**Hand-over note: tracked firefighting robot**

The customer equips municipal and industrial fire brigades. Crews now carry hoses by hand into tank farms, scrapyards and warehouses where roofs may fall or cylinders burst. They want a radio-driven tracked carrier with a remotely aimed water monitor, a lidded cargo basket and a winch. Expect 30 a year. This is a middle-priced working machine: cost matters, but less than getting back out of the fire.

**Water**
- Fed by hose through a Storz 100 coupling, at up to 12 bar.
- 30 L/s at 8 bar at the nozzle. Jet reaching 40 m, and fog of at least 100 degrees, changed remotely.
- Aim 60 degrees to each side, from 30 below level to 75 above.

**Driving**
- 6 km/h on the flat. Climb 25 degrees with the basket full.
- Drag 60 m of charged 100 mm hose on level ground.
- Ground pressure below 40 kPa; 100 mm of clearance between the tracks.
- 2.5 hours at full power, then back to work within minutes.
- Driven out of sight from 150 m. Loss of radio must stop it.

**Carrying and pulling**
- 120 kg in the basket, including a rigid case of 900 x 420 x 330 mm.
- Winch pull of 20 kN forwards, with at least 12 m of rope.

**Size and mass**
- With the monitor facing ahead: 2.3 m long, 1.4 m wide and 1.75 m high at most, for the brigades' trailers and site gates.
- At most 1,350 kg ready to work, with the basket empty.

**Surroundings**
- Rain, mud, smoke and hosing down; electrical enclosures to IP65.
- Radiant heat of 5 kW/m² for 15 minutes while water is connected.
- 12 V electrics, to suit the brigades' chargers and spares.

**Upkeep**
- Daily checks and filter changes without lifting gear, and without taking off the basket or monitor.

**Design reasoning**

**What the hose, the hill and the jet ask**

I allow 1,200 kg ready to work, so 1,320 kg loaded, or 12.9 kN. A 25 degree slope with 8% rolling resistance needs 12.9 x (0.423 + 0.072) = 6.4 kN. Charged hose weighs about 9 kg/m, so 60 m at a friction of 0.6 drags with 3.2 kN. The slope sizes the drive.

At 12 bar the jet leaves at 49 m/s with about 37 L/s, and pushes back with 1.8 kN. The monitor and its mounting must hold that.

**Energy on board, water from outside**

Pumping 30 L/s at 8 bar takes 24 kW before losses. The hose already brings pressure, so the robot carries neither pump nor tank for the monitor.

Batteries for 18.5 kW over 2.5 hours hold 46 kWh: about 300 kg at 150 Wh/kg, and they need a long charge. A diesel pack with its pumps weighs about 151 kg and refuels in minutes. It drives a tandem pump, one 14 cm³ section per track, so steering needs no gearbox. At 250 g/kWh it burns 5.5 L/h; the 19 L tank lasts just over 3 hours, as its pick-up leaves about 1 L.

**Where the monitor can stand**

Above the basket, it would need about 390 mm over a lid at 1,550, which breaks the height limit. On the centreline ahead of the basket, its feed pipe would cross the covers that must come off. I put it on the cage's right side, above a 100 x 4 stainless pipe that runs outside the hull. The price is a loop 115 mm outside the right track, and a basket that blocks part of the pan.

The inlet pipe is welded into an upright bolted to the deck. Hose drag of 3.2 kN, about 240 mm below the foot, puts 3.2 x 240 / 200 = 3.8 kN of tension on one bolt. The monitor's base is centred by the riser, then bolted to the cage where it lies. The riser's collar lets it sit 5 mm high or low and lean 1.5 degrees, so bolting up doesn't strain the pipe.

**Track drive**

The 230 mm rubber tracks touch the ground over 865 mm, from first roller to idler: 12.9 kN / (2 x 0.23 x 0.865) = 32 kPa on average.

A direct motor would need at least 240 cm³ for 670 Nm at 175 bar, and its shaft and brake would take the full track load. An 80 cm³ motor with a 3.6:1 planetary leaves only 186 Nm at the brake. Ideal output is 223 x 3.6 = 802 Nm; after losses I count on 670 Nm. Twelve teeth of 72 mm pitch give a 137.5 mm radius, so both tracks pull 9.7 kN. The sprocket's load falls between two 6014 bearings.

Each pump section's 42 L/min gives, after leakage, about 139 rpm and 7.2 km/h. Full pull and full speed together would take 19.5 kW at the tracks, more than the engine gives, so the robot slows under full pull.

Carrier and spindle, and ring and hub, have their dowel holes reamed together. Separately drilled holes could not be relied on to line up for all the pins. Each pair must therefore be replaced as a pair. The wear-steel sprocket is in two halves and changes with the gearbox shut.

In reverse at 800 Nm peak, the track pushes the idler back with at most 2 x 800 / 0.1375 = 11.6 kN. The recoil spring has 155 N/mm and is fitted 76 mm short: 11.8 kN. That margin of about 1% lies within a spring's tolerance: its preload must go up or the pumps' relief pressure down. A grease cylinder sets tension and frees the track for changing.

**Hull, cage and covers at thirty a year**

The hull is laser-cut and folded S235, with an 8 mm tub. Its two S355 cross beams are 80 x 80 x 8. At three times the loaded weight, all of it on one beam, each end sees 19.4 kN x 160 mm / 50,400 mm³ = 62 MPa. Folded guards under the track motors leave 118 mm of clearance.

The basket stands on two 40 x 40 x 4 cross rails spanning 600 mm. With 180 kg of basket and load at three times gravity, all of it on the middle of one rail, that rail sees about 126 MPa.

The hoods are 2.5 mm ASA, vacuum formed. Pressed steel would need costly tools for 30 sets; here three rear hoods share one mould. ASA softens in heat, so four nozzles of 5 L/min wet the hoods from the monitor's own supply. Cooling air enters through 0.09 m² of slots on the left and leaves at the stern.

**Aiming without fighting the jet**

The jet's line crosses the tilt axis and stays in one plane with the pan axis, so its reaction does not turn either. Seal friction and the nozzle's weight remain. Each axis has a 2.2 Nm gearmotor and a 60:1 worm: 2.2 x 60 x 0.38 = 50 Nm, at 18 degrees/s. A spur drive would need a brake. This worm holds by itself while friction stays above about 0.08. A knob on it gives manual override.

The bearings work harder. At 45 degrees down, 1.8 kN acts 151 mm from the middle of the pan pair: 272 Nm over 32 mm, or 8.5 kN each. The jet's direct push brings one of them to about 9.1 kN, and 12 bar on the 75 mm seal adds 5.3 kN along the axis. Their supplier must confirm that combined load.

The waterway bends are sand-cast A356, because sockets, flanges and curved passages come in one piece and patterns suit 30 sets. Union nuts hold the 5.3 kN that 12 bar puts on a 75 mm seal. Milled aluminium housings and turned parts of bronze, stainless steel and aluminium make up most of the swivels and nozzle.

A fixed baffle leaves 838 mm²; at 8 bar, 838 mm² x 40 m/s x 0.9 = 30 L/s. A sleeve moves 20 mm: forward gathers the jet, back releases fog from a 120 degree cone.

**A winch beside the centreline**

The bought winch sits 222 mm left of centre, behind the bumper. A 15 mm S355 plate carries its pull to a flange with six M12 bolts. If the flange pivots on its far edge, the worst bolt takes about 9 kN. I estimate 290 MPa at one notch of the weldment, still to be tested; any S235 part there, yielding at 235 MPa, must become S355.

At 1,200 kg the robot would slide before it pulls 20 kN, so the hull has a stern eye to anchor it by. This 15 mm S355 plate is welded under the floor and to the stern, in line with the rope, so that the robot isn't swung round. Its 22 mm hole takes a 3.25 t shackle. Even if the floor alone held it, its 50 mm deep neck would see 20 kN x 45 mm / 6,250 mm³ + 20 kN / 750 mm² = 171 MPa.

Rated drum torque of 560 Nm gives 21.5 kN on the first rope layer but only 15.6 kN on the last. The 6 mm rope carries 707 N/mm² over its full circle at 20 kN, so its breaking load and safety factor need confirming. Steel rope of this size breaks at about 23 kN, so at full pull it could snap and whip into someone. The winch must be replaced by one that pulls 20 kN on its last layer, is limited to that on the others, and has 12 m of usable rope that breaks at 40 kN or more; its size, mass and current then have to be fitted in. Winding in 14 m at 3.7 m/min and 220 A takes about 14 Ah from the 74 Ah battery.

**Stopping, wiring and hoses**

Radio, controller, relays and battery share a welded, gasketed steel cabinet behind the hull. Two independent stop channels run through both buttons and the receiver. Either shuts off fuel; the pumps centre and springs set the track brakes. A camera with its own transmitter gives the driving view.

The monitor's leads make one loose turn round the rising bend to take up pan, with a bow for tilt. Motor and encoder leads have separate plugs. The track motors' hoses leave through the hull floor above the motor guards.

**Building it and opening it again**

Hull and bumper come first, then power pack, tanks and track units. Cabinet, tail hood, cage, feed pipe, basket and monitor follow. The right and front hoods, guards and left hood close it.

The left hood passes between the cage posts with 5 mm at each end. It opens all four filters and the fillers for oil and coolant. With the guards' twelve bolts out, the front and right hoods slide forward. The tail hood needs the cage off. No filter or filler lies under it, but how the cooler there is cleaned has to be worked out.

**Check against the brief**

- **Size:** met; 2.07 m long, 1.25 m wide, 1.55 m high, against 2.3, 1.4 and 1.75 m.
- **Mass:** 1,200 kg estimated; to be weighed.
- **Ground pressure and clearance:** 32 kPa is a mean; the engine and cabinet put more weight on the rear, so the peak is to be tested. It reaches 40 kPa with the centre of gravity only about 33 mm behind the middle of the contact, and it probably lies farther back; that must be worked out first, and weight moved forward to suit. Clearance met at 118 mm, against 100.
- **Speed, climb and hose drag:** 7.2 km/h and 9.7 kN calculated, against 6 km/h and 6.4 kN; grip and stability to be worked out from the centre of gravity, then tested.
- **Running time:** just over 3 hours calculated; to be tested.
- **Inlet:** met, Storz 100.
- **Flow, 12 bar, 40 m throw and fog:** flow, 12 bar and fog sized for; throw still to be worked out; all to be tested.
- **Aim:** missed in one corner. Travel is 120 degrees right, 70 left, 45 down and 90 up, but beyond 20 left the nozzle must stay level or higher to clear the lamps. Only the controller enforces this; there are no hard stops. The upper lamps, the camera and the front of their bar must move clear of nozzle and jet, and so must the left guards and the lower lamp they carry, which the jet would strike at 60 left and 30 down; where to, and what light and view that costs, has to be worked out.
- **Basket:** case fits the 1,017 x 488 mm floor, with about 500 mm under the lid. The rails carry 120 kg by calculation, at 126 MPa against a yield of 235; the 2 mm floor is to be load tested.
- **Winch:** 14 m of rope is specified, but three layers of 21 turns at a mean radius of 31 mm hold only 12.3 m, and some turns must stay on the drum; with three left on, about 11.8 m is usable. 20 kN is missed on the outer layers; on the first the rope is too weak, and a pull test is still due. At 1,200 kg the robot would slide before 20 kN, so it must first be anchored by its stern eye.
- **Radio range, stop on radio loss, IP65, and work in rain, mud and smoke:** to be tested.
- **Heat:** to be tested; tracks, hoses and cabinet have no spray of their own, and the hoods' sprays must be turned on by hand before it drives off. How hot the unsprayed parts get has to be worked out, and shields or sprays added where needed.
- **12 V and service access:** 12 V met, from battery to winch. Filters and fillers met, behind the left hood or from outside; cleaning the cooler stays open.
- **Cost:** not costed.

The model that follows still has the old winch, and the lamps, camera and left guards where they were. Please hold its release until both are put right: the winch's rope could injure someone, and the aim falls short of the brief.

design.py (build123d, millimetres) builds the pieces and their assembly, and ends with product, the parts list, where each made piece names the folder of its shop programs. Part 1 of 6:

FILE: design.py
"""Tracked firefighting robot: a diesel-hydraulic carrier with a water monitor, a cargo basket and a winch.

X is forward, Y left and Z up. The origin lies on the floor, midway between the tracks, under the sprocket axis.
"""
import functools
import math
from collections import defaultdict

from build123d import *


X, Y, Z = Vector(1, 0, 0), Vector(0, 1, 0), Vector(0, 0, 1)
SIDES = {"right": -1, "left": 1}
PITCH = {3: 0.5, 4: 0.7, 5: 0.8, 6: 1, 8: 1.25, 10: 1.5, 12: 1.75, 16: 2, 20: 2.5}
FINE = {10: 1, 12: 1.5, 16: 1.5, 20: 1.5}  # fluid ports and their plugs, ISO 9974
CLEAR = {3: 3.4, 4: 4.5, 5: 5.5, 6: 6.6, 8: 9, 10: 11, 12: 13.5, 16: 17.5, 20: 22}

# Track unit: places are (X, Z); depths are measured outward from the track's middle plane
GAUGE, TRACK_W, LINKS = 900, 230, 42  # rubber track 230 x 72 x 42
CARCASS, CORD, LUG_H, HORN_H, WINDOW = 28, 12.5, 22, 24, (38, 26)
SPROCKET, SPROCKET_R, SPROCKET_TIP, SPROCKET_T, SPROCKET_TEETH = (0, 185), 125, 147, 20, 12
IDLER, IDLER_R = (1055, 180), 130
IDLER_TRAVEL, TAKE_UP = 25, (-80, 30)  # recoil, and the grease cylinder's range: 150 of slack for changing the track, and 66 of loop in hand for wear
ROLLER_R, ROLLER_HALF, WAIST_R, WAIST_HALF = 55, 58, 30, 34
ROAD = [(190 + 195 * k, 105) for k in range(4)]
CARRIERS = [(255, 385), (737, 322)]
BEAM_HALF, BEAM_TOP, OUTER_T, INNER_T, TOP_T = 62, 250, 10, 12, 8
IDLER_NOTCH = 830  # the beam's top clears the idler with take-up and recoil both at their rear ends
ROLLER_SEAT, IDLER_SEAT, AXLE_END = 38, 25, 98  # where the 6205 bearings begin
AXLE_CENTRE = (5, 2)  # diameter and depth of the hole in each end
WHEEL_BORE, AXLE_D, FORK_BORE = 51.98, 24.99, 24.97  # N7 on the rings that turn, g6 in those that stand
SPACERS = [(270, 96), (666, 96)]
GUIDE_BOLTS, GUIDE_Z, GUIDE_T = [(887, 101), (975, 101), (1029, 101)], (84, 118.5), 20
GUIDE_X, GUIDE_SKID = (865, 1075), (950, 1055, 58)
LUG_Z, LUG_T, BEAM_LUG_T = 200, 20, 12
LUG_BOLTS = [(495, LUG_Z), (612, LUG_Z)]
GREASE_CAPS = [(222, 165), (896, 145)]  # the front one greases the fork's guide; the rear one fills the track adjuster, and is raised so that its hose clears the roller
TRACK_LABEL = (242, 268, 116, 52)
FORK_X, FORK_HALF, FORK_T, FORK_PLAY, FORK_RAIL_Z, FORK_RAIL_T, WELD_CHAMFER = 880, 49, 12, 0.4, 224, 15, 5
SPRING_X, SPRING_Z, SPRING_WASHER_T, ADJUSTER_TAIL = 320, 195, 8, 110
SPRING_L, SPRING_FREE, SPRING_D, SPRING_WIRE, SPRING_COILS = 460, 536, 90, 18, 18.5  # 11.8 kN as fitted, against 11.5 kN at peak torque in reverse; 15.6 kN at the stop

# Wheel drive: 80 cm3 orbital motor, four planets on fixed posts, turning ring
MODULE, SUN_Z, PLANET_Z, RING_Z, GEAR_BACKLASH = 2, 20, 26, 72, 0.16
PLANET_R = MODULE * (SUN_Z + PLANET_Z) / 2
HUB_R, HUB_FACE, RING_FROM, RING_TO, GEAR_FROM, PLANET_W, SUN_W = 98, 95, 26, 80, 49, 25, 28
SPINDLE_PCD, SPROCKET_PCD, COVER_PCD, MOTOR_PCD, CARRIER_PCD = 150, 172, 168, 90, 49
SPROCKET_SPLIT, SPROCKET_GAP, SCALLOP_D = 180 / SPROCKET_TEETH, 1, 26  # the halves part between two teeth; their bolts draw back into scallops of the spindle
CARRIER_DOWELS, RING_DOWELS = (50, 4), (COVER_PCD, 2, 67.5)  # circle, count and first angle; they carry the torque, in holes reamed through both pieces at once
PIN_D, PIN_SEAT_D, PIN_Z, PLANET_BORE, SUN_AF = 19.995, 18.04, (29, 48, 74.5), 25.98, 20.2  # h5 raceway and N6 bore of the HK2020
SPINDLE_R, MOTOR_PILOT, MOTOR_PILOT_L, RING_DRAIN = 34.99, 65, 10, Vector(-HUB_R, 0, 38)  # g6 in the 6014
QUILL_AF, QUILL_FROM, QUILL_TO = 20, -108, 77.5

# Hull
HULL_HALF, HULL_T, HULL_Z, HULL_REAR, HULL_CORNER, NOSE_X, NOSE_HALF, END_T = 290, 8, 250, -326, 1066, 1180, 176, 10
FLOOR = HULL_Z + HULL_T
DECK, DECK_T, DECK_HALF, HATCH_HALF = 556, 10, 300, 240
CROSS_X, CROSS_W, CROSS_WALL, CROSS_BOLTS = (330, 730), 80, 8, [(x, z) for x in (-62, 62) for z in (175, 225)]
NOSE_TUBE = [(1095, -288), (1180, -288), (1293, -98), (1293, 98), (1180, 288), (1095, 288)]
NOSE_SECTION = (25, 2.5, 55)  # diameter, wall, bend
CRANK = Vector(400, 0, 460)  # middle of the flywheel housing's face
ENGINE_FEET, MOUNT_H = [(x, y) for x in (50, 400) for y in (-200, 200)], 60  # the power pack's weight acts between them, at X 270
COOLER_X, COOLER_FEET, FAN_Z = -210, [(-200, -190), (-200, 190)], 580
CORE_HALF, CORE_T, CORE_Z, CORE_RIM, FOAM_T = 195, 54, (328, 795), 15, 20
BULKHEAD_X, GRILLE_T, BULKHEAD_T, COOLER_STAYS, STAY_L = -250.5, 5, 3, [(-213, 730), (213, 730)], 20  # the face that the cooler seals against
BULKHEAD_LOOMS, BULKHEAD_LEADS = (-232, 490), [(-250, 345), (250, 345)]
BELL_PCD, COUPLING_PCD, PUMP_PILOT, PUMP_BOLTS, PUMP_PLATE_T = 300, 170, 101.6, 146, 12  # SAE B two-bolt face
BELL_D, BELL_BORE, BELL_SPIGOT, COUPLING_D = 330, 270, 3, 200  # the plate centres in the housing, the coupling in the flywheel
TAIL_PIPE, HOSE_PORTS, LOOM_PORT = (480, 170), [(165, -195), (165, 195)], (-292, -215)
SILENCER_Y, SILENCER_Z, SHIELD_R, SHIELD_T, SHIELD_SCREWS, DUCT_SECTION, DUCT_L = 189, 240, 62, 1, (-290, -80), (70, 2), 372  # from the crank
FUEL_FILTER, FILTER_HEAD, HEAD_BOLTS = Vector(170, 30, 200), Vector(585, 195, 505), [(570, 485), (600, 485)]  # both stand behind the left hood
OIL_FILLER, FILLER_LEAN = (-150, 25, 362), 30  # from the crank; the cap leans into the left hood's opening, between the laps
SUMP_DRAIN, DRAIN_HOLE, MOTOR_GUARD_Y, MOTOR_GUARD_T = 135, 60, 230, 6
OIL_X, OIL_L, OIL_HALF, OIL_H = 955, 220, 198, 265  # 19 litres
OIL_BOLTS, OIL_VENT, OIL_RETURN, OIL_SUCTION = [(x, y) for x in (-80, 80) for y in (-221, 221)], (50, -110), (120, 210), (135, 60)
SUCTION_THREAD, SUCTION_BORE, SUCTION_PORTS = (33, 2), 25, (304, 356)  # the ports are measured from the pump's flange; 18 and 12 litres a minute come at 1.1 m/s or less
OIL_LEAK, LEAK_PORTS, TANK_BOSS_H = (-60, 90), (-16, 0, 16), 25  # the three case drains run freely into the tank, under the oil
PROBE_D, PROBE_L = 8, 150  # the breather's probe ends under the oil, 60 over the suction port
FUEL_X, FUEL_SIZE, FUEL_WALL, FUEL_NECK, SHELF_T = 790, (320, 360, 190), 4, (-55, 105), 8  # 19 litres
FILLER_HOLE, FILLER_KNEE, TANK_MOUTH = 40, 33, Vector(FUEL_X + FUEL_NECK[0], FUEL_NECK[1], DECK + SHELF_T + FUEL_SIZE[2])
NECK_H, NECK_BORE, CUFF_BORE, CUFF_D, CLAMP_D, SPOUT_L, CLAMP_BACK = 26, 30, 39, 48, 47, 56, 10  # each clamp squeezes a cuff of the elbow from 4.5 to 3.5 on its neck
SHELF_BOLTS, STRAP_BOLTS = [(x, y) for x in (-5, 75) for y in (-257, 257)], [(0, -205), (0, 205)]
MANIFOLD_BOLTS = [(x, z) for x in (718, 818) for z in (400, 450)]
COUPLER_BOLTS, FLANK_PORTS = [(812, 505), (848, 525)], [(905, 440), (735, 505)]
SPARE_BOLTS = [(400, 532), (465, 532), (600, 485), (927, 528), (1045, 320)]  # they close the fixing holes for attachments
BRACKET_T, BRACKET_BOLTS, VALVES = 8, [(975, 410), (975, 470)], [(1050, 440), (1130, 436)]
NIPPLES = [(9, 27), (-9, 11)]  # of each pair of lines: forward of the middle, and out from the bracket

# Hoods: the skin lies HOOD_R outside these corners (X, half width, height over the deck)
HOOD_R, HOOD_T, HOOD_BLEND, HOOD_REAR, HOOD_SEAMS, HOOD_GAP = 40, 2.5, 20, -250, (-65, 665), 1  # between the seams it is split lengthwise
FLANK = ((245, -60), (232, 175))
FRONT_HOOD = [
    [(560, *FLANK[0]), (1000, *FLANK[0]), (1118, 186, -60), (1166, 96, -60), (590, *FLANK[1]), (850, *FLANK[1]), (960, 222, 140), (1075, 172, 116), (1123, 82, 116)],
    [(560, 215, -60), (990, 170, -60), (1182, 76, -60), (600, 195, 200), (860, 180, 195), (610, 140, 285), (820, 140, 280), (935, 112, 236), (1128, 72, 128)],
]
REAR_HOOD = [
    [(-370, *FLANK[0]), (800, *FLANK[0]), (-340, *FLANK[1]), (770, *FLANK[1])],
    [(-365, 215, -60), (795, 215, -60), (-335, 195, 200), (765, 195, 200), (-320, 140, 285), (750, 140, 285)],
    [(130, 190, 100), (470, 190, 100), (160, 215, 215), (400, 215, 215), (190, 190, 302), (370, 190, 302)],
]
VENTS, VENT_L, VENT_W, INLET_HOLE = [1062 + 16 * k for k in range(6)], 110, 6, 25
COWL_LEAN, REFLECTOR_LEAN = 25, 38
DISH, DISH_DEPTH, DISH_TILT, DISH_SLOPE = (50, 30, 7), 4, 4, 30  # each cowl lies in a recess that runs out upward: half axes of its floor, and how far that is set above the cowl
INTAKES, INTAKE_ROWS, INTAKE_L, INTAKE_W = range(-30, 631, 20), (32, 110), 68, 10  # cooling air comes in through the left hood
HULL_INTAKES, HULL_INTAKE_ROWS = range(-170, 531, 20), (378, 458)  # and through the left flank, 0.09 m2 in all
LUG_X, HOOD_LUG_T, HOOD_SCREW_Z = {"tail": (-222, -170), "right": (0, 560), "left": (0, 560), "front": (735, 915)}, 6, 22
LAP_X, LAP_T, LAP_SCREWS, HOOD_TOP = (20, 580), 8, [(-15, -16), (15, -16), (0, 16)], REAR_HOOD[1][-1][2] + HOOD_R
FLANK_LEAN = math.degrees(math.atan2(FLANK[0][0] - FLANK[1][0], FLANK[1][1] - FLANK[0][1]))
FLANK_Y = FLANK[0][0] + FLANK[0][1] * math.tan(math.radians(FLANK_LEAN)) + (HOOD_R - HOOD_T) / math.cos(math.radians(FLANK_LEAN))

# Cage
BOX, BOX_WALL, CAGE_Y, CAGE_TOP, FOOT_T = 40, 4, 320, 980, 8
POST_X, POST_BOLT, RAIL_X, CROSS_RAIL_X = (-90, 690), 42, (-160, 785), (-140, 520, 690)
GUARD_D, GUARD_WALL, GUARD_BEND = 35, 3, 80
GUARD_FOOT_Z = DECK + FOOT_T
GUARD_PAD_T, GUARD_PAD, PAD_BOLTS = 10, (-22, 66), (32, 54)  # each guard's head is bolted to a tapped pad on the cage; measured from the tube's middle
GUARD_X = POST_X[1] + BOX / 2 + GUARD_PAD_T + FOOT_T
NOSE_GUARD = [(GUARD_X, 185, 958), (815, 185, 958), (1005, 153, 857), (1108, 72, 780), (1258, 72, 668), (1258, 72, GUARD_FOOT_Z)]
SIDE_GUARD = [(GUARD_X, CAGE_Y, 812), (1000, CAGE_Y, 812), (1140, 277, 722), (1140, 277, GUARD_FOOT_Z)]
TIES, LOOM_DROP = [(0, 0.32), (0, 0.89), (1, 0.7)], 23  # the side guard's run, and how far along it
GUARD_BOLT, GUARD_BAR, GUARD_BAR_AT, COPE_PLAY = 30, (28, 3), 0.5, 0.2
LOW_LAMP, HIGH_LAMP, CAMERA_X, LAMP, LAMP_L = (1155, 339, 608), (925, 145, 946), 915, 84, 70
RED_LAMP = (738, 952)
SPRAY_X, SPRAY_AT, SPRAY_TIES, SPRAY_BOLTS, BAR_SCREWS, SPACER_TUBE = (-25, 607), 0, (215, 418), (131, 588), (305, 450), (20, 4)
SPRAY_DIP, SPRAY_L, HOOD_SPRAY_X, HOOD_SPRAYS = 30, 28, 746, [(-45, X), (45, X), (100, -X)]  # under the lamp bar: Y, and the way that each throws

# Basket
BASKET_Y, RIM_D, RIM_WALL, BASKET_T = 256, 20, 2, 2
BASKET_FLOOR, BASKET_TOP, BASKET_FRONT, BASKET_REAR, BASKET_KNEE, BASKET_BROW = 1040, 1538, 625, -475, 1420, 470
RIM = [(BASKET_FRONT, BASKET_FLOOR, 40), (BASKET_FRONT, BASKET_KNEE, 80), (BASKET_BROW, BASKET_TOP, 80), (BASKET_REAR, BASKET_TOP, 80), (BASKET_REAR, BASKET_FLOOR, 80)]
WALL_Y = BASKET_Y - RIM_D / 2 - BASKET_T
GRIP_X, GRIP_Z, GRIP_D, GRIP_BEND, MID_RAIL_Z, BAR_Z = (-212, 222), 1405, 16, 60, 1167, (1088, 1378)
BASKET_WINDOWS, BEARER_BOLT = [(-185, 1168), (351, 1168)], 180
LASH_X, LASH_Y, LASH_HALF, LASH_H, LASH_SECTION = 204, 148, 32, 34, (5, 0, 20)
LID_LATCHES, GATE_LATCH, LATCH_SCREWS, CLAW_SLOT, GATE_Z = (-309, 275), 1294, [(62, -11.5), (62, 11.5)], (10.6, 3.6), (1120, 1450)

# Bumper and winch
BUMPER_HALF, BUMPER_T, BUMPER_Z, BUMPER_X = 470, 6, (208, 478), (1404, 1348)
BUMPER_WINDOW, ARM_Y, ARM_T, ARM_FOOT_T, WINCH_PORT = (58, 418, 234, 308), 150, 10, 15, (30, 370)
BUMPER_BOLTS = [(s * y, z) for y, z in ((130, 280), (95, 280), (125, 440)) for s in (-1, 1)]
BUMPER_SCREWS, SIDE_REFLECTOR = [(-320, 250), (315, 357)], (1368, 255, 30, 40)
WINCH, WINCH_FOOT, ROPE_R = Vector(1298, 222, 301), -57, (23, 39)  # the rope lies between these radii, and leaves under the drum
WINCH_FEET = [(x, y) for x in (-38, 38) for y in (-84, 84)]  # 168 x 76, M10
FAIRLEAD_X, FAIRLEAD_BOLT, WINCH_PLATE_T, ROPE_D = 1360, 122, 15, 6
FAIRLEAD_SCREWS = [(y, z) for y in (-102, 102) for z in (-18, 18)]
FAIRLEAD = Vector(FAIRLEAD_X, WINCH.Y, WINCH.Z - sum(ROPE_R) / 2)  # on the tangent of the middle layer
ROPE_SLOT, ROPE_WINDOW = (72, 16), (78, 22)  # half sizes, in the fairlead and in its plate: both lie outside the rollers' opening
HOOK_AT = FAIRLEAD + X * 23
STERN_EYE, STERN_EYE_T, STERN_EYE_D = Vector(HULL_REAR - END_T - 36, FAIRLEAD.Y, FAIRLEAD.Z), 15, 22  # in line with the rope; for a 3.25 t shackle

# Cabinet
CAB_X, CAB_L, CAB_Y, CAB_Z, CAB_T, CAB_SPLIT, CAB_FRAME_T, DOUBLER_T = -466, 260, (-358, -60), (385, 945), 3, 602, 5, 6
HATCH_FRAME_T = 6  # the feed pipe stands before the outboard side, so the lower door, for the battery, is on the inboard side
GASKET_T, GASKET_GAP = 2, 1.6  # free, and as screwed down
CAB_BOLTS = [(y, z) for y in (-250, -110) for z in (440, 520)]
DOORS = {"upper": (CAB_SPLIT + 1, CAB_Z[1], 7), "lower": (CAB_Z[0], CAB_SPLIT - 1, 3)}
DOOR_EDGE, DOOR_OPENING, CAB_LABEL = 9, 20, (0, 765, 146, 125)
SIGNAL_PLUGS = [(-245, 892), (-245, 838)]  # the monitor's encoders and sensors have plugs and cables of their own
PLUGS = {"Green plug": [(-335, 778)], "Blue plug": [(-335, 733)], "Steel plug": [(-335, 822), (-290, 892), (-290, 838), *SIGNAL_PLUGS], "Black plug": [(-290, 690), (-335, 680), (-335, 636), (-290, 640)]}
AERIALS, PANEL_HOLE = [(-84, -330), (-38, -330)], 20.5
STOP_REAR, STOP_LEFT, ISOLATOR = (-200, 860), (1030, 480), (-200, 700)
BOARD_SIZE, BOARD_T, BOARD_Z, STANDOFF = (190, 84), 1.6, {"Vehicle controller": 864, "Monitor driver": 774, "Relay board": 684}, 12
BOARD_HOLES = [(x, y) for x in (-90, 0, 90) for y in (-37, 37)]
POWER_ROW, SIGNAL_ROW, RELAY_PITCH = -27, 32, 19  # the sockets stand in two rows; X of each follows
POWER_SOCKETS = {
    "Relay board": {"supply": -78, **{use: -58 + RELAY_PITCH * k for k, use in enumerate(("valves", "run", "monitor", "engine", "fan", "lamps", "winch in", "winch out"))}},
    "Vehicle controller": {"supply": -72, "pumps": -18, "valves": 38},
    "Monitor driver": {"supply": -72, "pan": -42, "tilt": 8, "nozzle": 58},
}
SIGNAL_SOCKETS = {
    "Relay board": {"receiver": -60, "rear stop": -40, "left stop": -20, "control": 66},
    "Vehicle controller": {"bus": -62, "receiver": -44, "governor": -26, "video": 13, "engine": 30, "tanks": 47, "control": 69},
    "Monitor driver": {"bus": -62, "pan encoder": 22, "tilt encoder": 47, "sensors": 71},
}
FLOOR_HOLE, SEAL_HOLES, STERN_PORT = (106, -180), [((0, 7), 10), ((0, -7), 10), ((-9, 0), 6), ((9, 0), 6)], (-180, 330)
BACK_Z, BACK_POSTS, POST_H = 774, [(x, z) for x in (-45, 45) for z in (-140, 140)], 15
BATTERY_Y, CLAMP_X, CLAMP_Y, SHELF_HOLE = -210, 98, -120, (60, -150)
PLUS_POST, EARTH_POST = Vector(58, -110, 155), Vector(58, 110, 155)  # on the battery: the earth post stands at the door, and is freed first
SHELF_UNITS = {"Main fuse": (-50, -150, 45), "Video transmitter": (-30, -208, 45), "Fan relay": (65, -212, 26), "Receiver": (-25, -290, 70)}  # X, Y, half the span of the screws

# Feed pipe: 100 x 4 tube
PIPE_D, PIPE_WALL, PIPE_BEND, PIPE_Y, PIPE_Z = 100, 4, 150, -430, 625
FLANGE_X, FLANGE_D, FLANGE_T, FLANGE_PCD = 399, 200, 10, 165  # four bolts, as two would not keep the gasket tight at 12 bar
INLET_KNEE, INLET_SLOPE, INLET_L = -15, 38, 405
INLET_WAY = Vector(-math.cos(math.radians(INLET_SLOPE)), 0, -math.sin(math.radians(INLET_SLOPE)))
VALVE_BOSS_D, VALVE_BOSS_H = 22, 9
G4 = (113.03, 2.309)  # ISO 228 G4 thread of the Storz 100 coupling
UPRIGHT_X, UPRIGHT_HALF, UPRIGHT_Y, UPRIGHT_T, UPRIGHT_KNEE, UPRIGHT_BOLT = 167, 72, -500, 5, 874, 100
COLLAR_Z, BASE_Z, BASE_PCD = 866, 990, 148
COLLAR_R, COLLAR_FLOOR, COLLAR_NECK, COLLAR_H, COLLAR_BORE, COLLAR_THREAD = 58, 18, 22, 52, 95, (110, 2)
LAND_Z, THRUST_Z, THRUST_R, THRUST_CROWN, PLATE_PLAY = 897, 930, 53.5, 49, 4  # the monitor's base may stand 5 higher or lower in the collar and lean 1.5 degrees; its plate shifts 4 each way
GLAND_Z, GLAND_R, GLAND_LUG, GLAND_LUG_Z, GLAND_LOCK_Z = (897, 946), 61, (69, 16), (904, 924), 910  # a lug's reach and width
EYE_HALF, EYE_H, EYE_DEPTH, EYE_SECTION = 16, 25, 10, (4, 0, 12)
PLATE_BOLTS, WASHER_T = [(625, -CAGE_Y), (762, -CAGE_Y)], 3

# Monitor: both swivels share their pieces
PAN, TILT, ELEVATION, LOOP_TOP = Vector(700, PIPE_Y, 1068), Vector(845, PIPE_Y, 1160), 48, 1305
WAY_D, WAY_BORE, SOCKET_D, SOCKET_L, SEAL_D = 76, 64, 94, 25, 75
LEAD_IN_L, LEAD_IN_ANGLE = 3, 15  # at each socket's mouth, for its O-ring, to ISO 3601-2; the edges, also those of the keyways, are rounded by hand
LEAD_IN_R = SEAL_D / 2 + LEAD_IN_L * math.tan(math.radians(LEAD_IN_ANGLE))
UNION_THREAD, UNION_THREAD_L, UNION_R, UNION_L, UNION_LIP, CLIP_BACK = (90, 2), 16, 49, 14, 4, 1.5  # a union nut draws each spigot onto its socket's floor, by a retaining ring
CLIPS = {75: (72, 2.65, 2.5, 5.5), 95: (91.5, 3.15, 3, 6.5)}  # retaining rings by shaft: groove to DIN 471 and its width, thickness, radial wall
CLIP_END, CLIP_CRIMP = 10, 4  # degrees from the middle of a ring's gap to each end of its wire, and of its crimp
KEY_W, KEY_DEPTH, KEY_L, NOZZLE_KEY_L, KEYWAY_R = 5, 3, 16, 12, 1.5  # parallel keys DIN 6885 A
SWIVEL_R, SWIVEL_H, SWIVEL_COVER_T, SWIVEL_MOUTH, SWIVEL_PILOT, SWIVEL_SEAT = 62, 46, 8, 63, 88, 95.04
PILOT_R, PILOT_H, SEAT_L = SWIVEL_PILOT / 2 - 0.03, 1.5, 19
LINER_D, LINER_L, WEEP_D, WEEP_BACK = 80, 12, 3.5, 4.5  # what passes the seal runs out by the weep hole, short of the bearings
TAIL_SEAL, GLAND_DEPTH, GLAND_L, GLAND_SEAL = 13, 2.35, 3.6, 1.7  # for O-rings of 3 mm cord
SWIVEL_SCREWS = [(55.5 * math.cos(math.radians(a)), 55.5 * math.sin(math.radians(a))) for a in (60, 135, 225, 300)]
WORM_MODULE, WHEEL_Z, WORM_PD, WORM_L, WORM_BACKLASH = 1.5, 60, 18, 30, 0.2
WHEEL_D, WHEEL_W, WHEEL_HUB = 94, 14, (15, 34)
WORM_X, WORM_LEAD = (WORM_MODULE * WHEEL_Z + WORM_PD) / 2, math.pi * WORM_MODULE
LOBE_X, LOBE_HALF, WORM_SEAT, WORM_PIN, CAP_SCREW = 76, 54, 26, 66, 18
NIPPLE_AT = Vector(LOBE_X, 0, SWIVEL_H / 2)
ELBOW_L, ELBOW_BEND, RISE_BEND, LOOP_BEND, LOOP_DEPTH = 81, 52, 66, 60, 68
TILT_FACE = ELBOW_L + SWIVEL_MOUTH
RISE_H = LOOP_TOP - PAN.Z - SWIVEL_MOUTH
LOOP_SPAN = math.hypot(TILT.X - PAN.X, LOOP_TOP - TILT.Z)
BOX_BOSSES, BOSS_H, DRAIN_BOSS = (75, 122), 46, (53, -38)
JET = Vector(math.cos(math.radians(ELEVATION)), 0, math.sin(math.radians(ELEVATION)))
SPIDER_T, BARREL_END, SLEEVE_FROM, NOZZLE_FACE, SLEEVE_STROKE, FOG_TEETH, FOG_SLOT = 6, 262, 158, 286, 20, 24, (6, 9)
ACTUATOR_SCREWS, ROD_SCREW, SENSOR_AT, SENSOR_FLAT, SENSOR_FLAT_W = (100, 122), 206, 108, 40.5, 24
SLEEVE_BORE, SLEEVE_PLAY, BAND_AT, BAND_W, BAND_T = 80, 0.4, (181, 237), 4, 1.55  # the sleeve rides on two guide bands, in grooves to ISO 10766
FOG_ANGLE, BAFFLE_Z, BAFFLE_R, SLEEVE_LIP = 120, (256, 275), (9, 33), 268  # drawn back, the sleeve's lip lies behind the baffle's cone of water; pushed out, its bore gathers the jet

BLACK, GREY, RED, PALE, WHITE = "#131416 paint", "#30373f paint", "#d3231e plastic", "#d5dbe0 paint", "#ecebe6 paint"
STEEL, S355, STAINLESS, ALU, C45 = "mild steel S235", "structural steel S355", "stainless steel 304", "aluminium 6061-T6", "steel C45"
GEAR_STEEL, CAST_ALU = "case-hardening steel 16MnCr5", "aluminium A356"
PIECES = {}


def made(name, material, finish, also=None, **words):
    """Enters a piece that the shop makes; also: further names, each with its finish."""
    def enter(function):
        for each, look in {name: finish, **(also or {})}.items():
            PIECES[each] = {"folder": function.__name__[5:], "material": material, "finish": look, **words}
        return functools.cache(function)
    return enter


def bought(name, sold_as, finish, grams=None, material="steel", also=None, **words):
    """Enters a piece that is sold as it is."""
    def enter(function):
        for each, look in {name: finish, **(also or {})}.items():
            PIECES[each] = {"bought": sold_as, "material": material, "finish": look, **({"grams": grams} if grams else {}), **words}
        return functools.cache(function)
    return enter


def female(d, starts, way, depth, pitch=None, male=False):
    return [{"male": male, "d": d, "pitch": pitch or PITCH[d], "from": list(Vector(s)), "to": list(Vector(s) + way * depth)} for s in starts]


def male(d, start, way, length, pitch=None):
    return female(d, [start], way, length, pitch, True)


def port_stud(d, length):
    """The fine thread of a plug, valve or sensor."""
    return male(d, (0, 0, 0), -Z, length, FINE[d])


# ---------------------------------------------------------------- sketches and features

def circle(d, count, start=0, z=0):
    """Places on a bolt circle."""
    return [Vector(d / 2, 0, z).rotate(Axis.Z, start + 360 * k / count) for k in range(count)]


def frame(origin, z, x=None):
    return Plane(origin, x_dir=x, z_dir=z).location


def route(points, radii, closed=False):
    """A wire through points, with its corners rounded."""
    points, stops, edges = [Vector(p) for p in points], [], []
    for k, (p, r) in enumerate(zip(points, radii)):
        if not r or not closed and k in (0, len(points) - 1):
            stops.append((p, p, None))
            continue
        a, b = (points[k - 1] - p).normalized(), (points[(k + 1) % len(points)] - p).normalized()
        half = math.radians(a.get_angle(b)) / 2
        start, end = p + a * (r / math.tan(half)), p + b * (r / math.tan(half))
        stops.append((start, end, Edge.make_three_point_arc(start, p + (a + b).normalized() * (r / math.sin(half) - r), end)))
    for (_, end, arc), (start, _, _) in zip(stops, stops[1:] + stops[:closed]):
        edges += [arc] * (arc is not None) + ([Edge.make_line(end, start)] if (start - end).length > 1e-6 else [])
    return Wire(edges)


def outline(corners, plane=Plane.XY):
    """A sketch from corners (x, y) or (x, y, radius)."""
    if sum(a[0] * b[1] - b[0] * a[1] for a, b in zip(corners, corners[1:] + corners[:1])) < 0:
        corners = corners[::-1]
    return Face(route([plane.from_local_coords(c[:2]) for c in corners], [c[2] if len(c) > 2 else 0 for c in corners], True))


def oblong(x0, x1, y0, y1, r=0, plane=Plane.XY):
    return outline([(x0, y0, r), (x1, y0, r), (x1, y1, r), (x0, y1, r)], plane)


def hexagon(af, plane=Plane.XY):
    return outline([(p.X, p.Y) for p in circle(af / math.cos(math.pi / 6), 6)], plane)


def both_sides(half):
    """Corners on the +y side, and their opposites."""
    return half + [(c[0], -c[1], *c[2:]) for c in reversed(half)]


def folded(points, t, r, plane=Plane.XY):
    """The section of a sheet that is bent along this middle line, with the inside radius r."""
    points = [Vector(p) for p in points]
    ways = [(b - a).normalized() for a, b in zip(points, points[1:])]
    sides = {1: [], -1: []}
    for p, a, b in zip(points, ways[:1] + ways, ways + ways[-1:]):
        turn, out = a.cross(b).Z, Z.cross(a + b) / (1 + a.dot(b)) * (t / 2)
        for side, corners in sides.items():
            corners.append((*tuple(p + out * side)[:2], 0 if abs(turn) < 1e-9 else r if turn * side > 0 else r + t))
    return outline(sides[1] + sides[-1][::-1], plane)


def spun(profile, plane=Plane.XY):
    """A body of revolution about the plane's normal, from corners (radius, height)."""
    return Solid.revolve(outline(profile, Plane(plane.origin, x_dir=plane.x_dir, z_dir=-plane.y_dir)), 360, Axis(plane.origin, plane.z_dir))


def turn(profile, plane=Plane.XY):
    add(spun(profile, plane))


def mirrored(half):
    """A turned profile from its upper half."""
    return half + [(r, -z) for r, z in reversed(half)]


def tube(points, d, wall, radii):
    """Round tube or rod (no wall) that is bent along points."""
    start = Plane(points[0], z_dir=Vector(points[1]) - Vector(points[0]))
    section = Face(Wire.make_circle(d / 2, start), [Wire.make_circle(d / 2 - wall, start)] if wall else [])
    return Solid.sweep(section, route(points, radii if isinstance(radii, list) else [radii] * len(points)))


def block(x0, x1, y0, y1, z0, z1, r=0, mode=Mode.ADD):
    extrude(oblong(x0, x1, y0, y1, r, Plane.XY.offset(z0)), z1 - z0, mode=mode)


def rods(starts, way, d, length, mode=Mode.ADD):
    add([Solid.make_cylinder(d / 2, length, Plane(s, z_dir=way)) for s in starts], mode=mode)


def holes(starts, way, d, depth):
    rods([Vector(s) - way * 0.01 for s in starts], way, d, depth + 0.02, Mode.SUBTRACT)


def blind(starts, way, d, depth, tapped=True):
    """Blind holes that end in the drill's point; a thread's core hole runs two pitches deeper."""
    core, end = ((d - PITCH[d]) / 2, depth + 2 * PITCH[d]) if tapped else (d / 2, depth)
    steps = [(d / 2, depth), (core, depth)] if tapped else []
    add([spun([(0, -0.01), (d / 2, -0.01), *steps, (core, end), (0, end + 0.6 * core)], Plane(s, z_dir=way)) for s in starts], mode=Mode.SUBTRACT)


def pierce(places, d):
    """Holes through a flat plate."""
    with Locations(*[tuple(p)[:2] for p in places]):
        Hole(d / 2)


def window(sketch, reach=60):
    extrude(sketch, reach, both=True, mode=Mode.SUBTRACT)


def box_section(w, wall, length):
    """Square tube along Z."""
    extrude(oblong(-w / 2, w / 2, -w / 2, w / 2, 1.5 * wall), length)
    extrude(oblong(wall - w / 2, w / 2 - wall, wall - w / 2, w / 2 - wall, wall / 2), length, mode=Mode.SUBTRACT)


def flanks(module, teeth, thinner, inner, outer):
    """Each tooth's two involute flanks, from the radius inner to outer; a tooth stands on +X."""
    base, involute = module * teeth / 2 * math.cos(math.radians(20)), lambda a: math.tan(a) - a
    half = lambda r: math.degrees((math.pi / 2 - thinner / module) / teeth + involute(math.radians(20)) - involute(math.acos(min(base / r, 1))))
    radii = [inner + (outer - inner) * k / 5 for k in range(6)]
    return [[Vector(r, 0).rotate(Axis.Z, 360 * k / teeth + side * half(r)) for r in radii[::-side]] for k in range(teeth) for side in (-1, 1)]


def toothed(sides):
    edges = [Edge.make_spline(side) for side in sides] + [Edge.make_line(a[-1], b[0]) for a, b in zip(sides, sides[1:] + sides[:1])]
    return Face(Wire(edges))


def gear(module, teeth, thinner):
    return toothed(flanks(module, teeth, thinner, module * (teeth / 2 - 1.25), module * (teeth / 2 + 1)))


# ---------------------------------------------------------------- track units

def belt_runs():
    """For each wheel that the track wraps, clockwise: centre, radius, and the angles at which it comes on and leaves."""
    wheels = [(SPROCKET, SPROCKET_R), *((c, ROLLER_R) for c in CARRIERS), (IDLER, IDLER_R), (ROAD[0], ROLLER_R)]
    leave = [math.degrees(math.atan2(b[1] - a[1], b[0] - a[0]) + math.acos((ra - rb) / math.dist(a, b))) for (a, ra), (b, rb) in zip(wheels, wheels[1:] + wheels[:1])]
    return [(Vector(c), r, on, on - (on - off) % 360) for (c, r), on, off in zip(wheels, leave[-1:] + leave, leave)]


def belt_line(out):
    """The loop that lies so far outside the track's inner face."""
    spot = lambda c, r, a: c + Vector(r + out, 0).rotate(Axis.Z, a)
    runs, edges = belt_runs(), []
    for (c, r, on, off), (c2, r2, on2, _) in zip(runs, runs[1:] + runs[:1]):
        edges += [Edge.make_three_point_arc(*(spot(c, r, a) for a in (on, (on + off) / 2, off))), Edge.make_line(spot(c, r, off), spot(c2, r2, on2))]
    return edges


def link_planes(shift):
    """A plane on the inner face at each link: x along the track, y across, z outward."""
    edges = belt_line(CORD)
    length, first = sum(e.length for e in edges), math.radians((belt_runs()[0][2] - 180) % 360) * (SPROCKET_R + CORD)
    for k in range(LINKS):
        s = (first + (k + shift) * length / LINKS) % length
        for edge in edges:
            if s <= edge.length:
                along = edge.tangent_at(s / edge.length)
                yield Plane(edge.position_at(s / edge.length) - Z.cross(along) * CORD, x_dir=along, z_dir=Z.cross(along))
                break
            s -= edge.length


def frustum(low, z0, high, z1):
    return Solid.make_loft([outline(low, Plane.XY.offset(z0)).outer_wire(), outline(high, Plane.XY.offset(z1)).outer_wire()], True)


@bought("Track", "rubber track 230 x 72 x 42 with steel cores and cords", "#38383a rubber", 52000, "rubber NR")
def make_track():
    def lug(side, inner):
        edge, sweep = TRACK_W / 2 - 1, 0.14
        shape = lambda w, d: [(sweep * (60 - v) + s * w, side * v) for v, s in ((inner + d, -1), (edge - d, -1), (edge - d, 1), (inner + d, 1))]
        return frustum(shape(24, 0), CARCASS - 9, shape(12, 6), CARCASS + LUG_H + 2)

    def horn(side):
        shape = lambda w, v0, v1: [(-w, side * v0), (w, side * v0), (w, side * v1), (-w, side * v1)]
        return frustum(shape(8, 18, 26), -HORN_H, shape(17, 13.5, 31), 6)

    lugs, horns = [[lug(1, 4), lug(-1, 46)], [lug(1, 46), lug(-1, 4)]], [horn(1), horn(-1)]
    gap = Solid.make_box(*WINDOW, CARCASS + 6).moved(Pos(-WINDOW[0] / 2, -WINDOW[1] / 2, -12))
    with BuildPart() as track:
        extrude(Face(Wire(belt_line(CARCASS)), [Wire(belt_line(0))]), TRACK_W / 2, both=True)
        add([plane * s for k, plane in enumerate(link_planes(0.5)) for s in lugs[k % 2] + horns], clean=False)
        extrude(Face(Wire(belt_line(CARCASS + LUG_H))), TRACK_W, both=True, mode=Mode.INTERSECT, clean=False)
        add([plane * gap for plane in link_planes(0)], mode=Mode.SUBTRACT, clean=False)
    return track.part


TOWERS = [(1100, 225, 20), (1070, BEAM_TOP, 20), (828, BEAM_TOP, 12), (752, 357, 22), (722, 357, 22), (676, BEAM_TOP, 12), (400, BEAM_TOP, 12), (266, 432, 28)]


@made("Outer plate", S355, GREY)
def make_outer_plate():
    with BuildPart() as plate:
        extrude(outline([(138, 80, 20), (1062, 80, 10), (1100, 122, 20), *TOWERS, (108, 328, 8), (168, 208, 40), (138, 140, 30)]), OUTER_T)
        pierce(ROAD + CARRIERS, CLEAR[16])
        pierce(SPACERS + GUIDE_BOLTS, CLEAR[10])
        pierce(LUG_BOLTS, CLEAR[8])
        pierce(GREASE_CAPS, 16)
    return plate.part


@made("Inner plate", S355, GREY)
def make_inner_plate():
    with BuildPart() as plate:
        extrude(outline([(-100, 80, 100), (1062, 80, 10), (1100, 122, 20), *TOWERS, (-100, 245, 62)]), INNER_T)
        pierce(ROAD + CARRIERS, CLEAR[16])
        pierce(SPACERS + GUIDE_BOLTS, CLEAR[10])
        pierce([SPROCKET], 120)
        pierce([Vector(SPROCKET) + p for p in circle(SPINDLE_PCD, 8, 22.5)], CLEAR[12])
        pierce([(x + dx, z) for x in CROSS_X for dx, z in CROSS_BOLTS], 12)
    return plate.part


@made("Beam top", STEEL, GREY)
def make_beam_top():
    with BuildPart() as top:
        extrude(outline(both_sides([(SPRING_X - LUG_T - 10, BEAM_HALF), (1070, BEAM_HALF), (1070, 36, 4), (IDLER_NOTCH, 36, 12)])), TOP_T)
    return top.part


@made("Spring seat", STEEL, GREY)
def make_spring_seat():
    with BuildPart() as seat:
        extrude(oblong(-BEAM_HALF, BEAM_HALF, -50, BEAM_TOP - TOP_T - SPRING_Z), LUG_T)
        pierce([(0, 0)], 21)
    return seat.part


@made("Beam lug", STEEL, GREY)
def make_beam_lug():
    with BuildPart() as lug:
        extrude(outline([(-16, -16, 4), (16, -16, 4), (16, BEAM_TOP - TOP_T - LUG_Z), (-16, BEAM_TOP - TOP_T - LUG_Z)]), BEAM_LUG_T)
        pierce([(0, 0)], 8)
    return lug.part


@made("Fork guide", STEEL, GREY)
def make_fork_guide():
    (x0, x1), (low, high), (x2, x3, sole) = GUIDE_X, GUIDE_Z, GUIDE_SKID
    with BuildPart() as guide:  # its skid keeps the guide horns in line with the idler
        extrude(outline([(x0, low, 4), (x2, low, 4), (x2, sole, 12), (x3, sole, 12), (x3, low, 4), (x1, low, 4), (x1, high, 4), (x0, high, 4)]), GUIDE_T)
        pierce(GUIDE_BOLTS, 10)
    return guide.part


@made("Fork rail", STEEL, GREY)
def make_fork_rail():
    x, w, h = FORK_X + TAKE_UP[0], GUIDE_T / 2, FORK_RAIL_T / 2
    with BuildPart() as bar:  # takes the idler's ground load; it is welded to a side plate in both chamfers, and the welds are dressed flush
        extrude(outline(both_sides([(-w, h), (w - WELD_CHAMFER, h), (w, h - WELD_CHAMFER)]), ACROSS.offset(x)), IDLER[0] + TAKE_UP[1] - 2 - x)
    return bar.part


@made("Plate spacer", STEEL, "zinc steel")
def make_plate_spacer():
    with BuildPart() as spacer:
        Cylinder(12.5, 2 * BEAM_HALF)
        for side in (-1, 1):
            blind([Z * side * BEAM_HALF], Z * -side, 10, 20)
    return spacer.part


@made("Roller", C45, GREY)
def make_roller():
    with BuildPart() as roller:
        turn(mirrored([(22, ROLLER_SEAT), (WHEEL_BORE / 2, ROLLER_SEAT), (WHEEL_BORE / 2, ROLLER_HALF - 1), (27, ROLLER_HALF), (ROLLER_R - 2, ROLLER_HALF), (ROLLER_R, ROLLER_HALF - 2), (ROLLER_R, WAIST_HALF), (WAIST_R, WAIST_HALF)]))
    return roller.part


def roller_axle_blank():
    return spun(mirrored([(0, AXLE_END), (6.5, AXLE_END), (8, AXLE_END - 1.5), (8, BEAM_HALF - 0.5), (12, BEAM_HALF - 0.5), (AXLE_D / 2, BEAM_HALF - 1.5), (AXLE_D / 2, ROLLER_SEAT), (16, ROLLER_SEAT)]))


@made("Roller axle", C45, "zinc steel", threads=[*male(16, Z * AXLE_END, -Z, 32), *male(16, Z * -AXLE_END, Z, 32)])
def make_roller_axle():
    with BuildPart() as axle:
        add(roller_axle_blank())
        for side in (-1, 1):
            blind([Z * side * AXLE_END], Z * -side, *AXLE_CENTRE, tapped=False)
    return axle.part


@made("Dirt cap", STEEL, "zinc steel")
def make_dirt_cap():
    with BuildPart() as cap:  # clamps the inner ring; the seal runs on its hub, behind its flange
        turn([(13.1, 0), (15.4, 0), (16, 1.2), (16, 6), (28, 6), (28, 8.5), (27.5, 9), (12.55, 9), (12.55, 0.5)])
    return cap.part


@bought("Wheel seal", "shaft seal 32 x 52 x 5 with dust lip", "black rubber", 12, "rubber NBR")
def make_wheel_seal():
    with BuildPart() as seal:
        turn([(22, 0), (26.1, 0), (26.1, 5), (15.8, 5), (15.8, 2), (22, 2)])
    return seal.part


def distance_ring(bore, d, length):
    """It stands between the inner rings of two bearings."""
    with BuildPart() as ring:
        turn([(bore / 2 + 0.5, 0), (d / 2, 0), (d / 2, length), (bore / 2 + 0.5, length), (bore / 2, length - 0.5), (bore / 2, 0.5)])
    return ring.part


@made("Idler spacer", STEEL, "steel")
def make_idler_spacer():
    return distance_ring(25.2, 31, 2 * IDLER_SEAT)


IDLER_HUB = IDLER_SEAT + 20
IDLER_CAST = [(41, IDLER_HUB), (45, 10, 6), (100, 7, 6), (106, 12), (IDLER_R - 2.5, 12), (IDLER_R - 0.4, 10)]


@made("Idler", "ductile iron", GREY)
def make_idler():
    half = [(22, IDLER_SEAT), (WHEEL_BORE / 2, IDLER_SEAT), (WHEEL_BORE / 2, IDLER_HUB - 1), (27, IDLER_HUB), *IDLER_CAST]
    with BuildPart() as idler:  # runs between the guide horns
        turn(half + [(IDLER_R, 0)] + [(c[0], -c[1], *c[2:]) for c in reversed(half)])
    return idler.part


@made("Idler axle", C45, "zinc steel")
def make_idler_axle():
    with BuildPart() as axle:
        turn(mirrored([(0, FORK_HALF + FORK_T), (11.5, FORK_HALF + FORK_T), (AXLE_D / 2, FORK_HALF + FORK_T - 1)]))
    return axle.part

@made("Fork arm", STEEL, GREY)
def make_fork_arm():
    low, high, back = GUIDE_Z[1] + FORK_PLAY - IDLER[1], FORK_RAIL_Z - FORK_PLAY - IDLER[1], FORK_X - IDLER[0]
    with BuildPart() as arm:
        extrude(outline([(back, -10), (back + 25, -10), (back + 70, low), (20, low, 5), (42, -25, 20), (42, 18, 20), (24, high, 5), (back, high)]), FORK_T)
        pierce([(0, 0)], FORK_BORE)
    return arm.part


@made("Fork head", STEEL, GREY, threads=female(20, [(0, 0, 0)], Z, LUG_T))
def make_fork_head():
    with BuildPart() as head:
        extrude(oblong(-FORK_HALF, FORK_HALF, -27, 26), LUG_T)
        pierce([(0, 0)], 20)
    return head.part


ADJUSTER = "track adjuster: grease cylinder 32 x 110 with check valve, fed through its M20 tail rod"
ADJUSTER_D, PISTON_NOSE = SPRING_D - 2 * SPRING_WIRE - 1, FORK_X - SPRING_X
ADJUSTER_END = PISTON_NOSE + TAKE_UP[0]
ADJUSTER_GLAND = ADJUSTER_END - 20


@bought("Adjuster barrel", ADJUSTER, BLACK, 7500, threads=male(20, Z * -ADJUSTER_TAIL, Z, ADJUSTER_TAIL - 10))
def make_adjuster_barrel():
    flange, floor = SPRING_L + SPRING_WASHER_T, ADJUSTER_GLAND + TAKE_UP[0] - TAKE_UP[1] - 25
    with BuildPart() as barrel:  # it centres the spring, and its heel meets the seat at the end of the recoil
        turn([(2.5, -ADJUSTER_TAIL), (10, -ADJUSTER_TAIL), (10, IDLER_TRAVEL), (ADJUSTER_D / 2, IDLER_TRAVEL), (ADJUSTER_D / 2, flange), (37, flange), (37, ADJUSTER_END),
              (14.03, ADJUSTER_END), (14.03, ADJUSTER_GLAND), (16, ADJUSTER_GLAND), (16, floor), (2.5, floor)])
    return barrel.part


@bought("Adjuster piston", ADJUSTER, "chrome", 680, threads=male(20, Z * PISTON_NOSE, Z, 18))
def make_adjuster_piston():
    head = ADJUSTER_GLAND - TAKE_UP[1]
    with BuildPart() as piston:
        turn([(0, head - 20), (15.97, head - 20), (15.97, head), (14, head), (14, PISTON_NOSE), (10, PISTON_NOSE), (10, PISTON_NOSE + 18), (0, PISTON_NOSE + 18)])
    return piston.part


@made("Spring washer", STEEL, "zinc steel")
def make_spring_washer():
    with BuildPart() as washer:
        rods([(0, 0, 0)], Z, SPRING_D, SPRING_WASHER_T)
        pierce([(0, 0)], ADJUSTER_D + 0.5)
    return washer.part


@made("Recoil spring", "spring steel", "#b9452c paint")
def make_recoil_spring():
    with BuildPart() as spring:
        rods([(0, 0, 0)], Z, SPRING_D, SPRING_L)
        pierce([(0, 0)], SPRING_D - 2 * SPRING_WIRE)
    return spring.part


def label(w, h):
    with BuildPart() as plate:
        extrude(oblong(-w / 2, w / 2, -h / 2, h / 2, 3), 1)
    return plate.part


@made("Track type plate", "aluminium 5052-H32", "#d9dadc paint")
def make_track_type_plate():
    return label(*TRACK_LABEL[2:])


@bought("Grease cap", "grease valve M16 with bleed screw and dust cap", "#39b5e8 plastic", 45, threads=male(16, (0, 0, 0), -Z, 9.5))
def make_grease_cap():
    with BuildPart() as cap:
        extrude(hexagon(38), 10)
        turn([(0, -9.5), (8, -9.5), (8, 10), (16, 10), (16, 22, 5), (0, 22)])
    return cap.part


# ---------------------------------------------------------------- wheel drive

@made("Sprocket half", "wear steel 450 HB", GREY)
def make_sprocket_half():
    with BuildPart() as sprocket:  # lifts off the hub with the gearbox shut
        with BuildSketch():
            Circle(SPROCKET_R)
            with PolarLocations(0, SPROCKET_TEETH):
                add(outline([(115, -18), (SPROCKET_TIP, -6, 4), (SPROCKET_TIP, 6, 4), (115, 18)]))
            add(oblong(-2 * SPROCKET_R, 2 * SPROCKET_R, SPROCKET_GAP / 2, 2 * SPROCKET_R).rotate(Axis.Z, SPROCKET_SPLIT), mode=Mode.INTERSECT)
        extrude(amount=SPROCKET_T)
        pierce([(0, 0)], 140.4)
        pierce(circle(SPROCKET_PCD, 8), CLEAR[12])
    return sprocket.part


def spindle_blank():
    back, pilot = -BEAM_HALF - INNER_T, MOTOR_PILOT / 2
    return spun([(13.5, back + MOTOR_PILOT_L), (pilot, back + MOTOR_PILOT_L), (pilot, back + 2), (pilot + 0.8, back), (58.6, back), (59.6, back + 1), (59.6, -BEAM_HALF), (87, -BEAM_HALF),
                 (88, 1 - BEAM_HALF), (88, -49), (87, -48), (42.5, -48), (42.5, -35), (41.5, -34), (SPINDLE_R, -34), (SPINDLE_R, 28), (34, 29), (13.5, 29)])


@made("Spindle", C45, "blackened steel")
def make_spindle():
    back = -BEAM_HALF - INNER_T
    with BuildPart() as spindle:
        add(spindle_blank())
        pierce(circle(SPROCKET_PCD, 8), SCALLOP_D)
        holes(circle(SPINDLE_PCD, 8, 22.5, -BEAM_HALF), Z, 12, 14)
        blind(circle(MOTOR_PCD, 4, 45, back), Z, 10, 17)
        blind(circle(CARRIER_PCD, 4, 45, 29), -Z, 12, 22)
        blind(circle(*CARRIER_DOWELS, z=29), -Z, 10, 14, tapped=False)
    return spindle.part


@made("Wheel hub", C45, GREY)
def make_wheel_hub():
    seat, bore = SPROCKET_T / 2, 54.988  # N7
    with BuildPart() as hub:
        turn([(56, -46), (69, -46), (70, -45), (70, seat), (HUB_R - 1, seat), (HUB_R, seat + 1), (HUB_R, RING_FROM), (75.97, RING_FROM), (75.97, 28), (75.5, 28.5), (56, 28.5), (bore, 27.5),
              (bore, 6), (50, 6), (50, -14), (bore, -14), (bore, -45)])
        holes(circle(SPROCKET_PCD, 8, 0, seat), Z, 12, RING_FROM - seat)
        holes(circle(COVER_PCD, 4, 22.5, seat), Z, 10, RING_FROM - seat)
        holes(circle(*RING_DOWELS, seat), Z, 8, RING_FROM - seat)
    return hub.part


@made("Hub spacer", STEEL, "steel")
def make_hub_spacer():
    return distance_ring(70.2, 82, 20)


RING_BORE = MODULE * (RING_Z / 2 - 1)
RING_FLANKS = [[p.rotate(Axis.Z, 180 / RING_Z) for p in side] for side in flanks(MODULE, RING_Z, -GEAR_BACKLASH, RING_BORE + 0.2, MODULE * (RING_Z / 2 + 1.25))]


def ring_blank():
    return spun([(RING_BORE, RING_FROM + 3), (76, RING_FROM + 3), (76, RING_FROM + 0.5), (76.5, RING_FROM), (HUB_R, RING_FROM), (HUB_R, RING_TO), (76.5, RING_TO), (76, RING_TO - 0.5), (76, RING_TO - 3), (RING_BORE, RING_TO - 3)])


@made("Ring gear", "alloy steel 42CrMo4", GREY)
def make_ring_gear():
    with BuildPart() as ring:
        add(ring_blank())
        extrude(toothed(RING_FLANKS), RING_TO, dir=Z, mode=Mode.SUBTRACT)
        pierce(circle(COVER_PCD, 4, 22.5), CLEAR[10])
        blind(circle(*RING_DOWELS, RING_FROM), Z, 8, 17, tapped=False)
        holes([RING_DRAIN], X, 10, HUB_R - RING_BORE + 1)
    return ring.part


@bought("Hub drain plug", "taper plug DIN 906 M10 x 1", "zinc steel", 4, threads=port_stud(10, 8))
def make_hub_drain_plug():
    with BuildPart() as plug:
        rods([(0, 0, 0)], -Z, 10, 8)
        extrude(hexagon(5), -4, mode=Mode.SUBTRACT)
    return plug.part


@made("Planet carrier", C45, "blackened steel")
def make_planet_carrier():
    with BuildPart() as carrier:
        turn([(12.5, 29), (SPINDLE_R + 0.025, 29), (SPINDLE_R + 0.025, 26.5), (35.5, 26), (41.5, 26), (41.5, 29), (61, 29), (62, 30), (62, 47), (61, 48), (12.5, 48)])
        holes(circle(2 * PLANET_R, 4, 0, 48), -Z, round(PIN_SEAT_D), 22)
        holes(circle(CARRIER_PCD, 4, 45, 48), -Z, CLEAR[12], 19)
        holes(circle(CARRIER_PCD, 4, 45, 48), -Z, 19, 12.49)
        holes(circle(*CARRIER_DOWELS, z=48), -Z, 10, 19)
    return carrier.part


@made("Planet pin", GEAR_STEEL, "steel")
def make_planet_pin():
    end, shoulder, head = PIN_Z
    with BuildPart() as pin:  # its pressed end is the thinner, and passes the needles freely
        turn([(0, end), (8, end), (PIN_SEAT_D / 2, end + 1), (PIN_SEAT_D / 2, shoulder), (9.7, shoulder), (PIN_D / 2, shoulder + 0.8), (PIN_D / 2, head), (15, head), (15, QUILL_TO - 0.5), (14.5, QUILL_TO), (0, QUILL_TO)])
        blind([Z * QUILL_TO], -Z, 8, 12)  # for a puller
    return pin.part


def gear_blank(teeth, width, bore):
    tip = MODULE * (teeth / 2 + 1)
    return spun([(bore / 2, 0), (tip, 0), (tip, width), (bore / 2, width)])


@made("Planet gear", GEAR_STEEL, "steel")
def make_planet_gear():
    with BuildPart() as planet:
        extrude(gear(MODULE, PLANET_Z, GEAR_BACKLASH), PLANET_W, dir=Z)
        pierce([(0, 0)], PLANET_BORE)
    return planet.part


@made("Sun gear", GEAR_STEEL, "steel")
def make_sun_gear():
    with BuildPart() as sun:
        extrude(gear(MODULE, SUN_Z, GEAR_BACKLASH), SUN_W, dir=Z)
        window(hexagon(SUN_AF))
    return sun.part


@made("Quill shaft", "alloy steel 42CrMo4", "steel")
def make_quill_shaft():
    with BuildPart() as shaft:
        extrude(hexagon(QUILL_AF), QUILL_TO - QUILL_FROM)
    return shaft.part


@made("Hub cover", C45, GREY)
def make_hub_cover():
    with BuildPart() as cover:
        turn([(0, 78), (75.5, 78), (75.97, 78.5), (75.97, RING_TO), (HUB_R, RING_TO), (HUB_R, HUB_FACE - 3), (HUB_R - 3, HUB_FACE), (43, HUB_FACE), (40, HUB_FACE - 3), (0, HUB_FACE - 3)])
        pierce([(0, 0)], 16)
        pierce(circle(COVER_PCD, 4, 22.5), CLEAR[10])
        holes(circle(COVER_PCD, 4, 22.5, HUB_FACE), -Z, 17, 9.99)
    return cover.part


def screw_plug(d):
    with BuildPart() as plug:
        turn([(0, -12), (d / 2, -12), (d / 2, 0), (d / 2 + 3, 0), (d / 2 + 3, 3), (0, 3)])
        extrude(hexagon(d / 2, Plane.XY.offset(3)), -7, mode=Mode.SUBTRACT)
    return plug.part


@bought("Oil plug", "screw plug DIN 908 M16 x 1.5 with sealing ring", "zinc steel", 30, threads=port_stud(16, 12))
def make_oil_plug():
    return screw_plug(16)


TRACK_MOTOR = "orbital hydraulic motor 80 cm3, 175 bar, with shaft seal, case drain and spring-applied disc brake"


@bought("Track motor", TRACK_MOTOR, BLACK, 13000)
def make_track_motor():
    pilot, groove, tip = MOTOR_PILOT / 2 - 0.02, MOTOR_PILOT / 2 - GLAND_DEPTH, MOTOR_PILOT_L - 0.5
    with BuildPart() as motor:
        turn([(20.1, 0), (pilot, 0), (pilot, 3), (groove, 3), (groove, 7), (pilot, 7), (pilot, tip - 0.8), (pilot - 0.8, tip), (20.1, tip)])  # spigot, with the O-ring that shuts the gear oil in
        turn([(20.1, 0), (56, 0), (56, -16), (52, -16), (52, -95), (55, -97), (55, -150), (50, -152), (50, -196, 8), (0, -196), (0, -51), (20.1, -51)])
        block(30, 66, -26, 26, -195, -155, 5)  # G1/2 work ports; G1/4 ports for brake and case drain
        holes(circle(MOTOR_PCD, 4, 45), -Z, CLEAR[10], 16)
        holes(circle(MOTOR_PCD, 4, 45, -16.01), -Z, 24, 190)
    return motor.part


@bought("Track motor shaft", TRACK_MOTOR, "steel", 400)
def make_track_motor_shaft():
    with BuildPart() as shaft:
        rods([(0, 0, -0.5)], -Z, 40, 50)
        extrude(hexagon(SUN_AF), QUILL_FROM + BEAM_HALF + INNER_T - 0.5, mode=Mode.SUBTRACT)
    return shaft.part


# ---------------------------------------------------------------- hull

ACROSS = Plane((0, 0, 0), x_dir=Y, z_dir=X)  # sketches in (Y, Z)


def on_flank(places, y=-HULL_HALF):
    return [Vector(x, y, z) for x, z in places]


def intake(x, z, y):
    return oblong(x - INTAKE_W / 2, x + INTAKE_W / 2, z, z + INTAKE_L, INTAKE_W / 2, Plane.XZ.offset(-y))


@made("Hull tub", STEEL, BLACK)
def make_hull_tub():
    side, low, top = HULL_HALF - HULL_T / 2, HULL_Z + HULL_T / 2, DECK - DECK_T
    with BuildPart() as tub:
        extrude(folded([(-side, top), (-side, low), (side, low), (side, top)], HULL_T, 10, ACROSS.offset(HULL_REAR)), HULL_CORNER - HULL_REAR)
        extrude(outline(both_sides([(HULL_CORNER, 266), (NOSE_X - 90, 266), (NOSE_X, NOSE_HALF)]), Plane.XY.offset(HULL_Z)), HULL_T)
        holes([(x, y, FLOOR) for x, y in ENGINE_FEET + COOLER_FEET], -Z, CLEAR[10], HULL_T)
        holes([(OIL_X + x, y, FLOOR) for x, y in OIL_BOLTS], -Z, 8, HULL_T)
        holes([(x, y, FLOOR) for x, y in HOSE_PORTS], -Z, 85, HULL_T)
        holes([(*TAIL_PIPE, FLOOR)], -Z, DUCT_SECTION[0] - 3 * DUCT_SECTION[1], HULL_T)
        holes([(x, 0, FLOOR) for x in (SUMP_DRAIN, OIL_X)], -Z, DRAIN_HOLE, HULL_T)
        window([intake(x, z, HULL_HALF) for x in HULL_INTAKES for z in HULL_INTAKE_ROWS], 2 * HULL_T)
        holes(on_flank(HEAD_BOLTS, HULL_HALF), -Y, CLEAR[8], HULL_T)
        holes(on_flank(MANIFOLD_BOLTS), Y, CLEAR[8], HULL_T)
        holes(on_flank(COUPLER_BOLTS + BRACKET_BOLTS + SPARE_BOLTS), Y, 8, HULL_T)
        holes(on_flank(FLANK_PORTS), Y, 30, HULL_T)
        holes(on_flank([STOP_LEFT], HULL_HALF), -Y, PANEL_HOLE, HULL_T)
    return tub.part


@made("Hull nose", STEEL, BLACK)
def make_hull_nose():
    face, back = NOSE_X - END_T / 2, END_T / 2 * math.sqrt(0.5)
    half = [(HULL_CORNER + back, HULL_HALF - 3 * back), (face, HULL_HALF - 2 * back - face + HULL_CORNER)]
    with BuildPart() as nose:
        extrude(folded(both_sides(half), END_T, 12), DECK - DECK_T - FLOOR)
        holes([(NOSE_X, y, z - FLOOR) for y, z in BUMPER_BOLTS], -X, CLEAR[12], END_T)
        holes([(NOSE_X, WINCH_PORT[0], WINCH_PORT[1] - FLOOR)], -X, 40, END_T)
    return nose.part
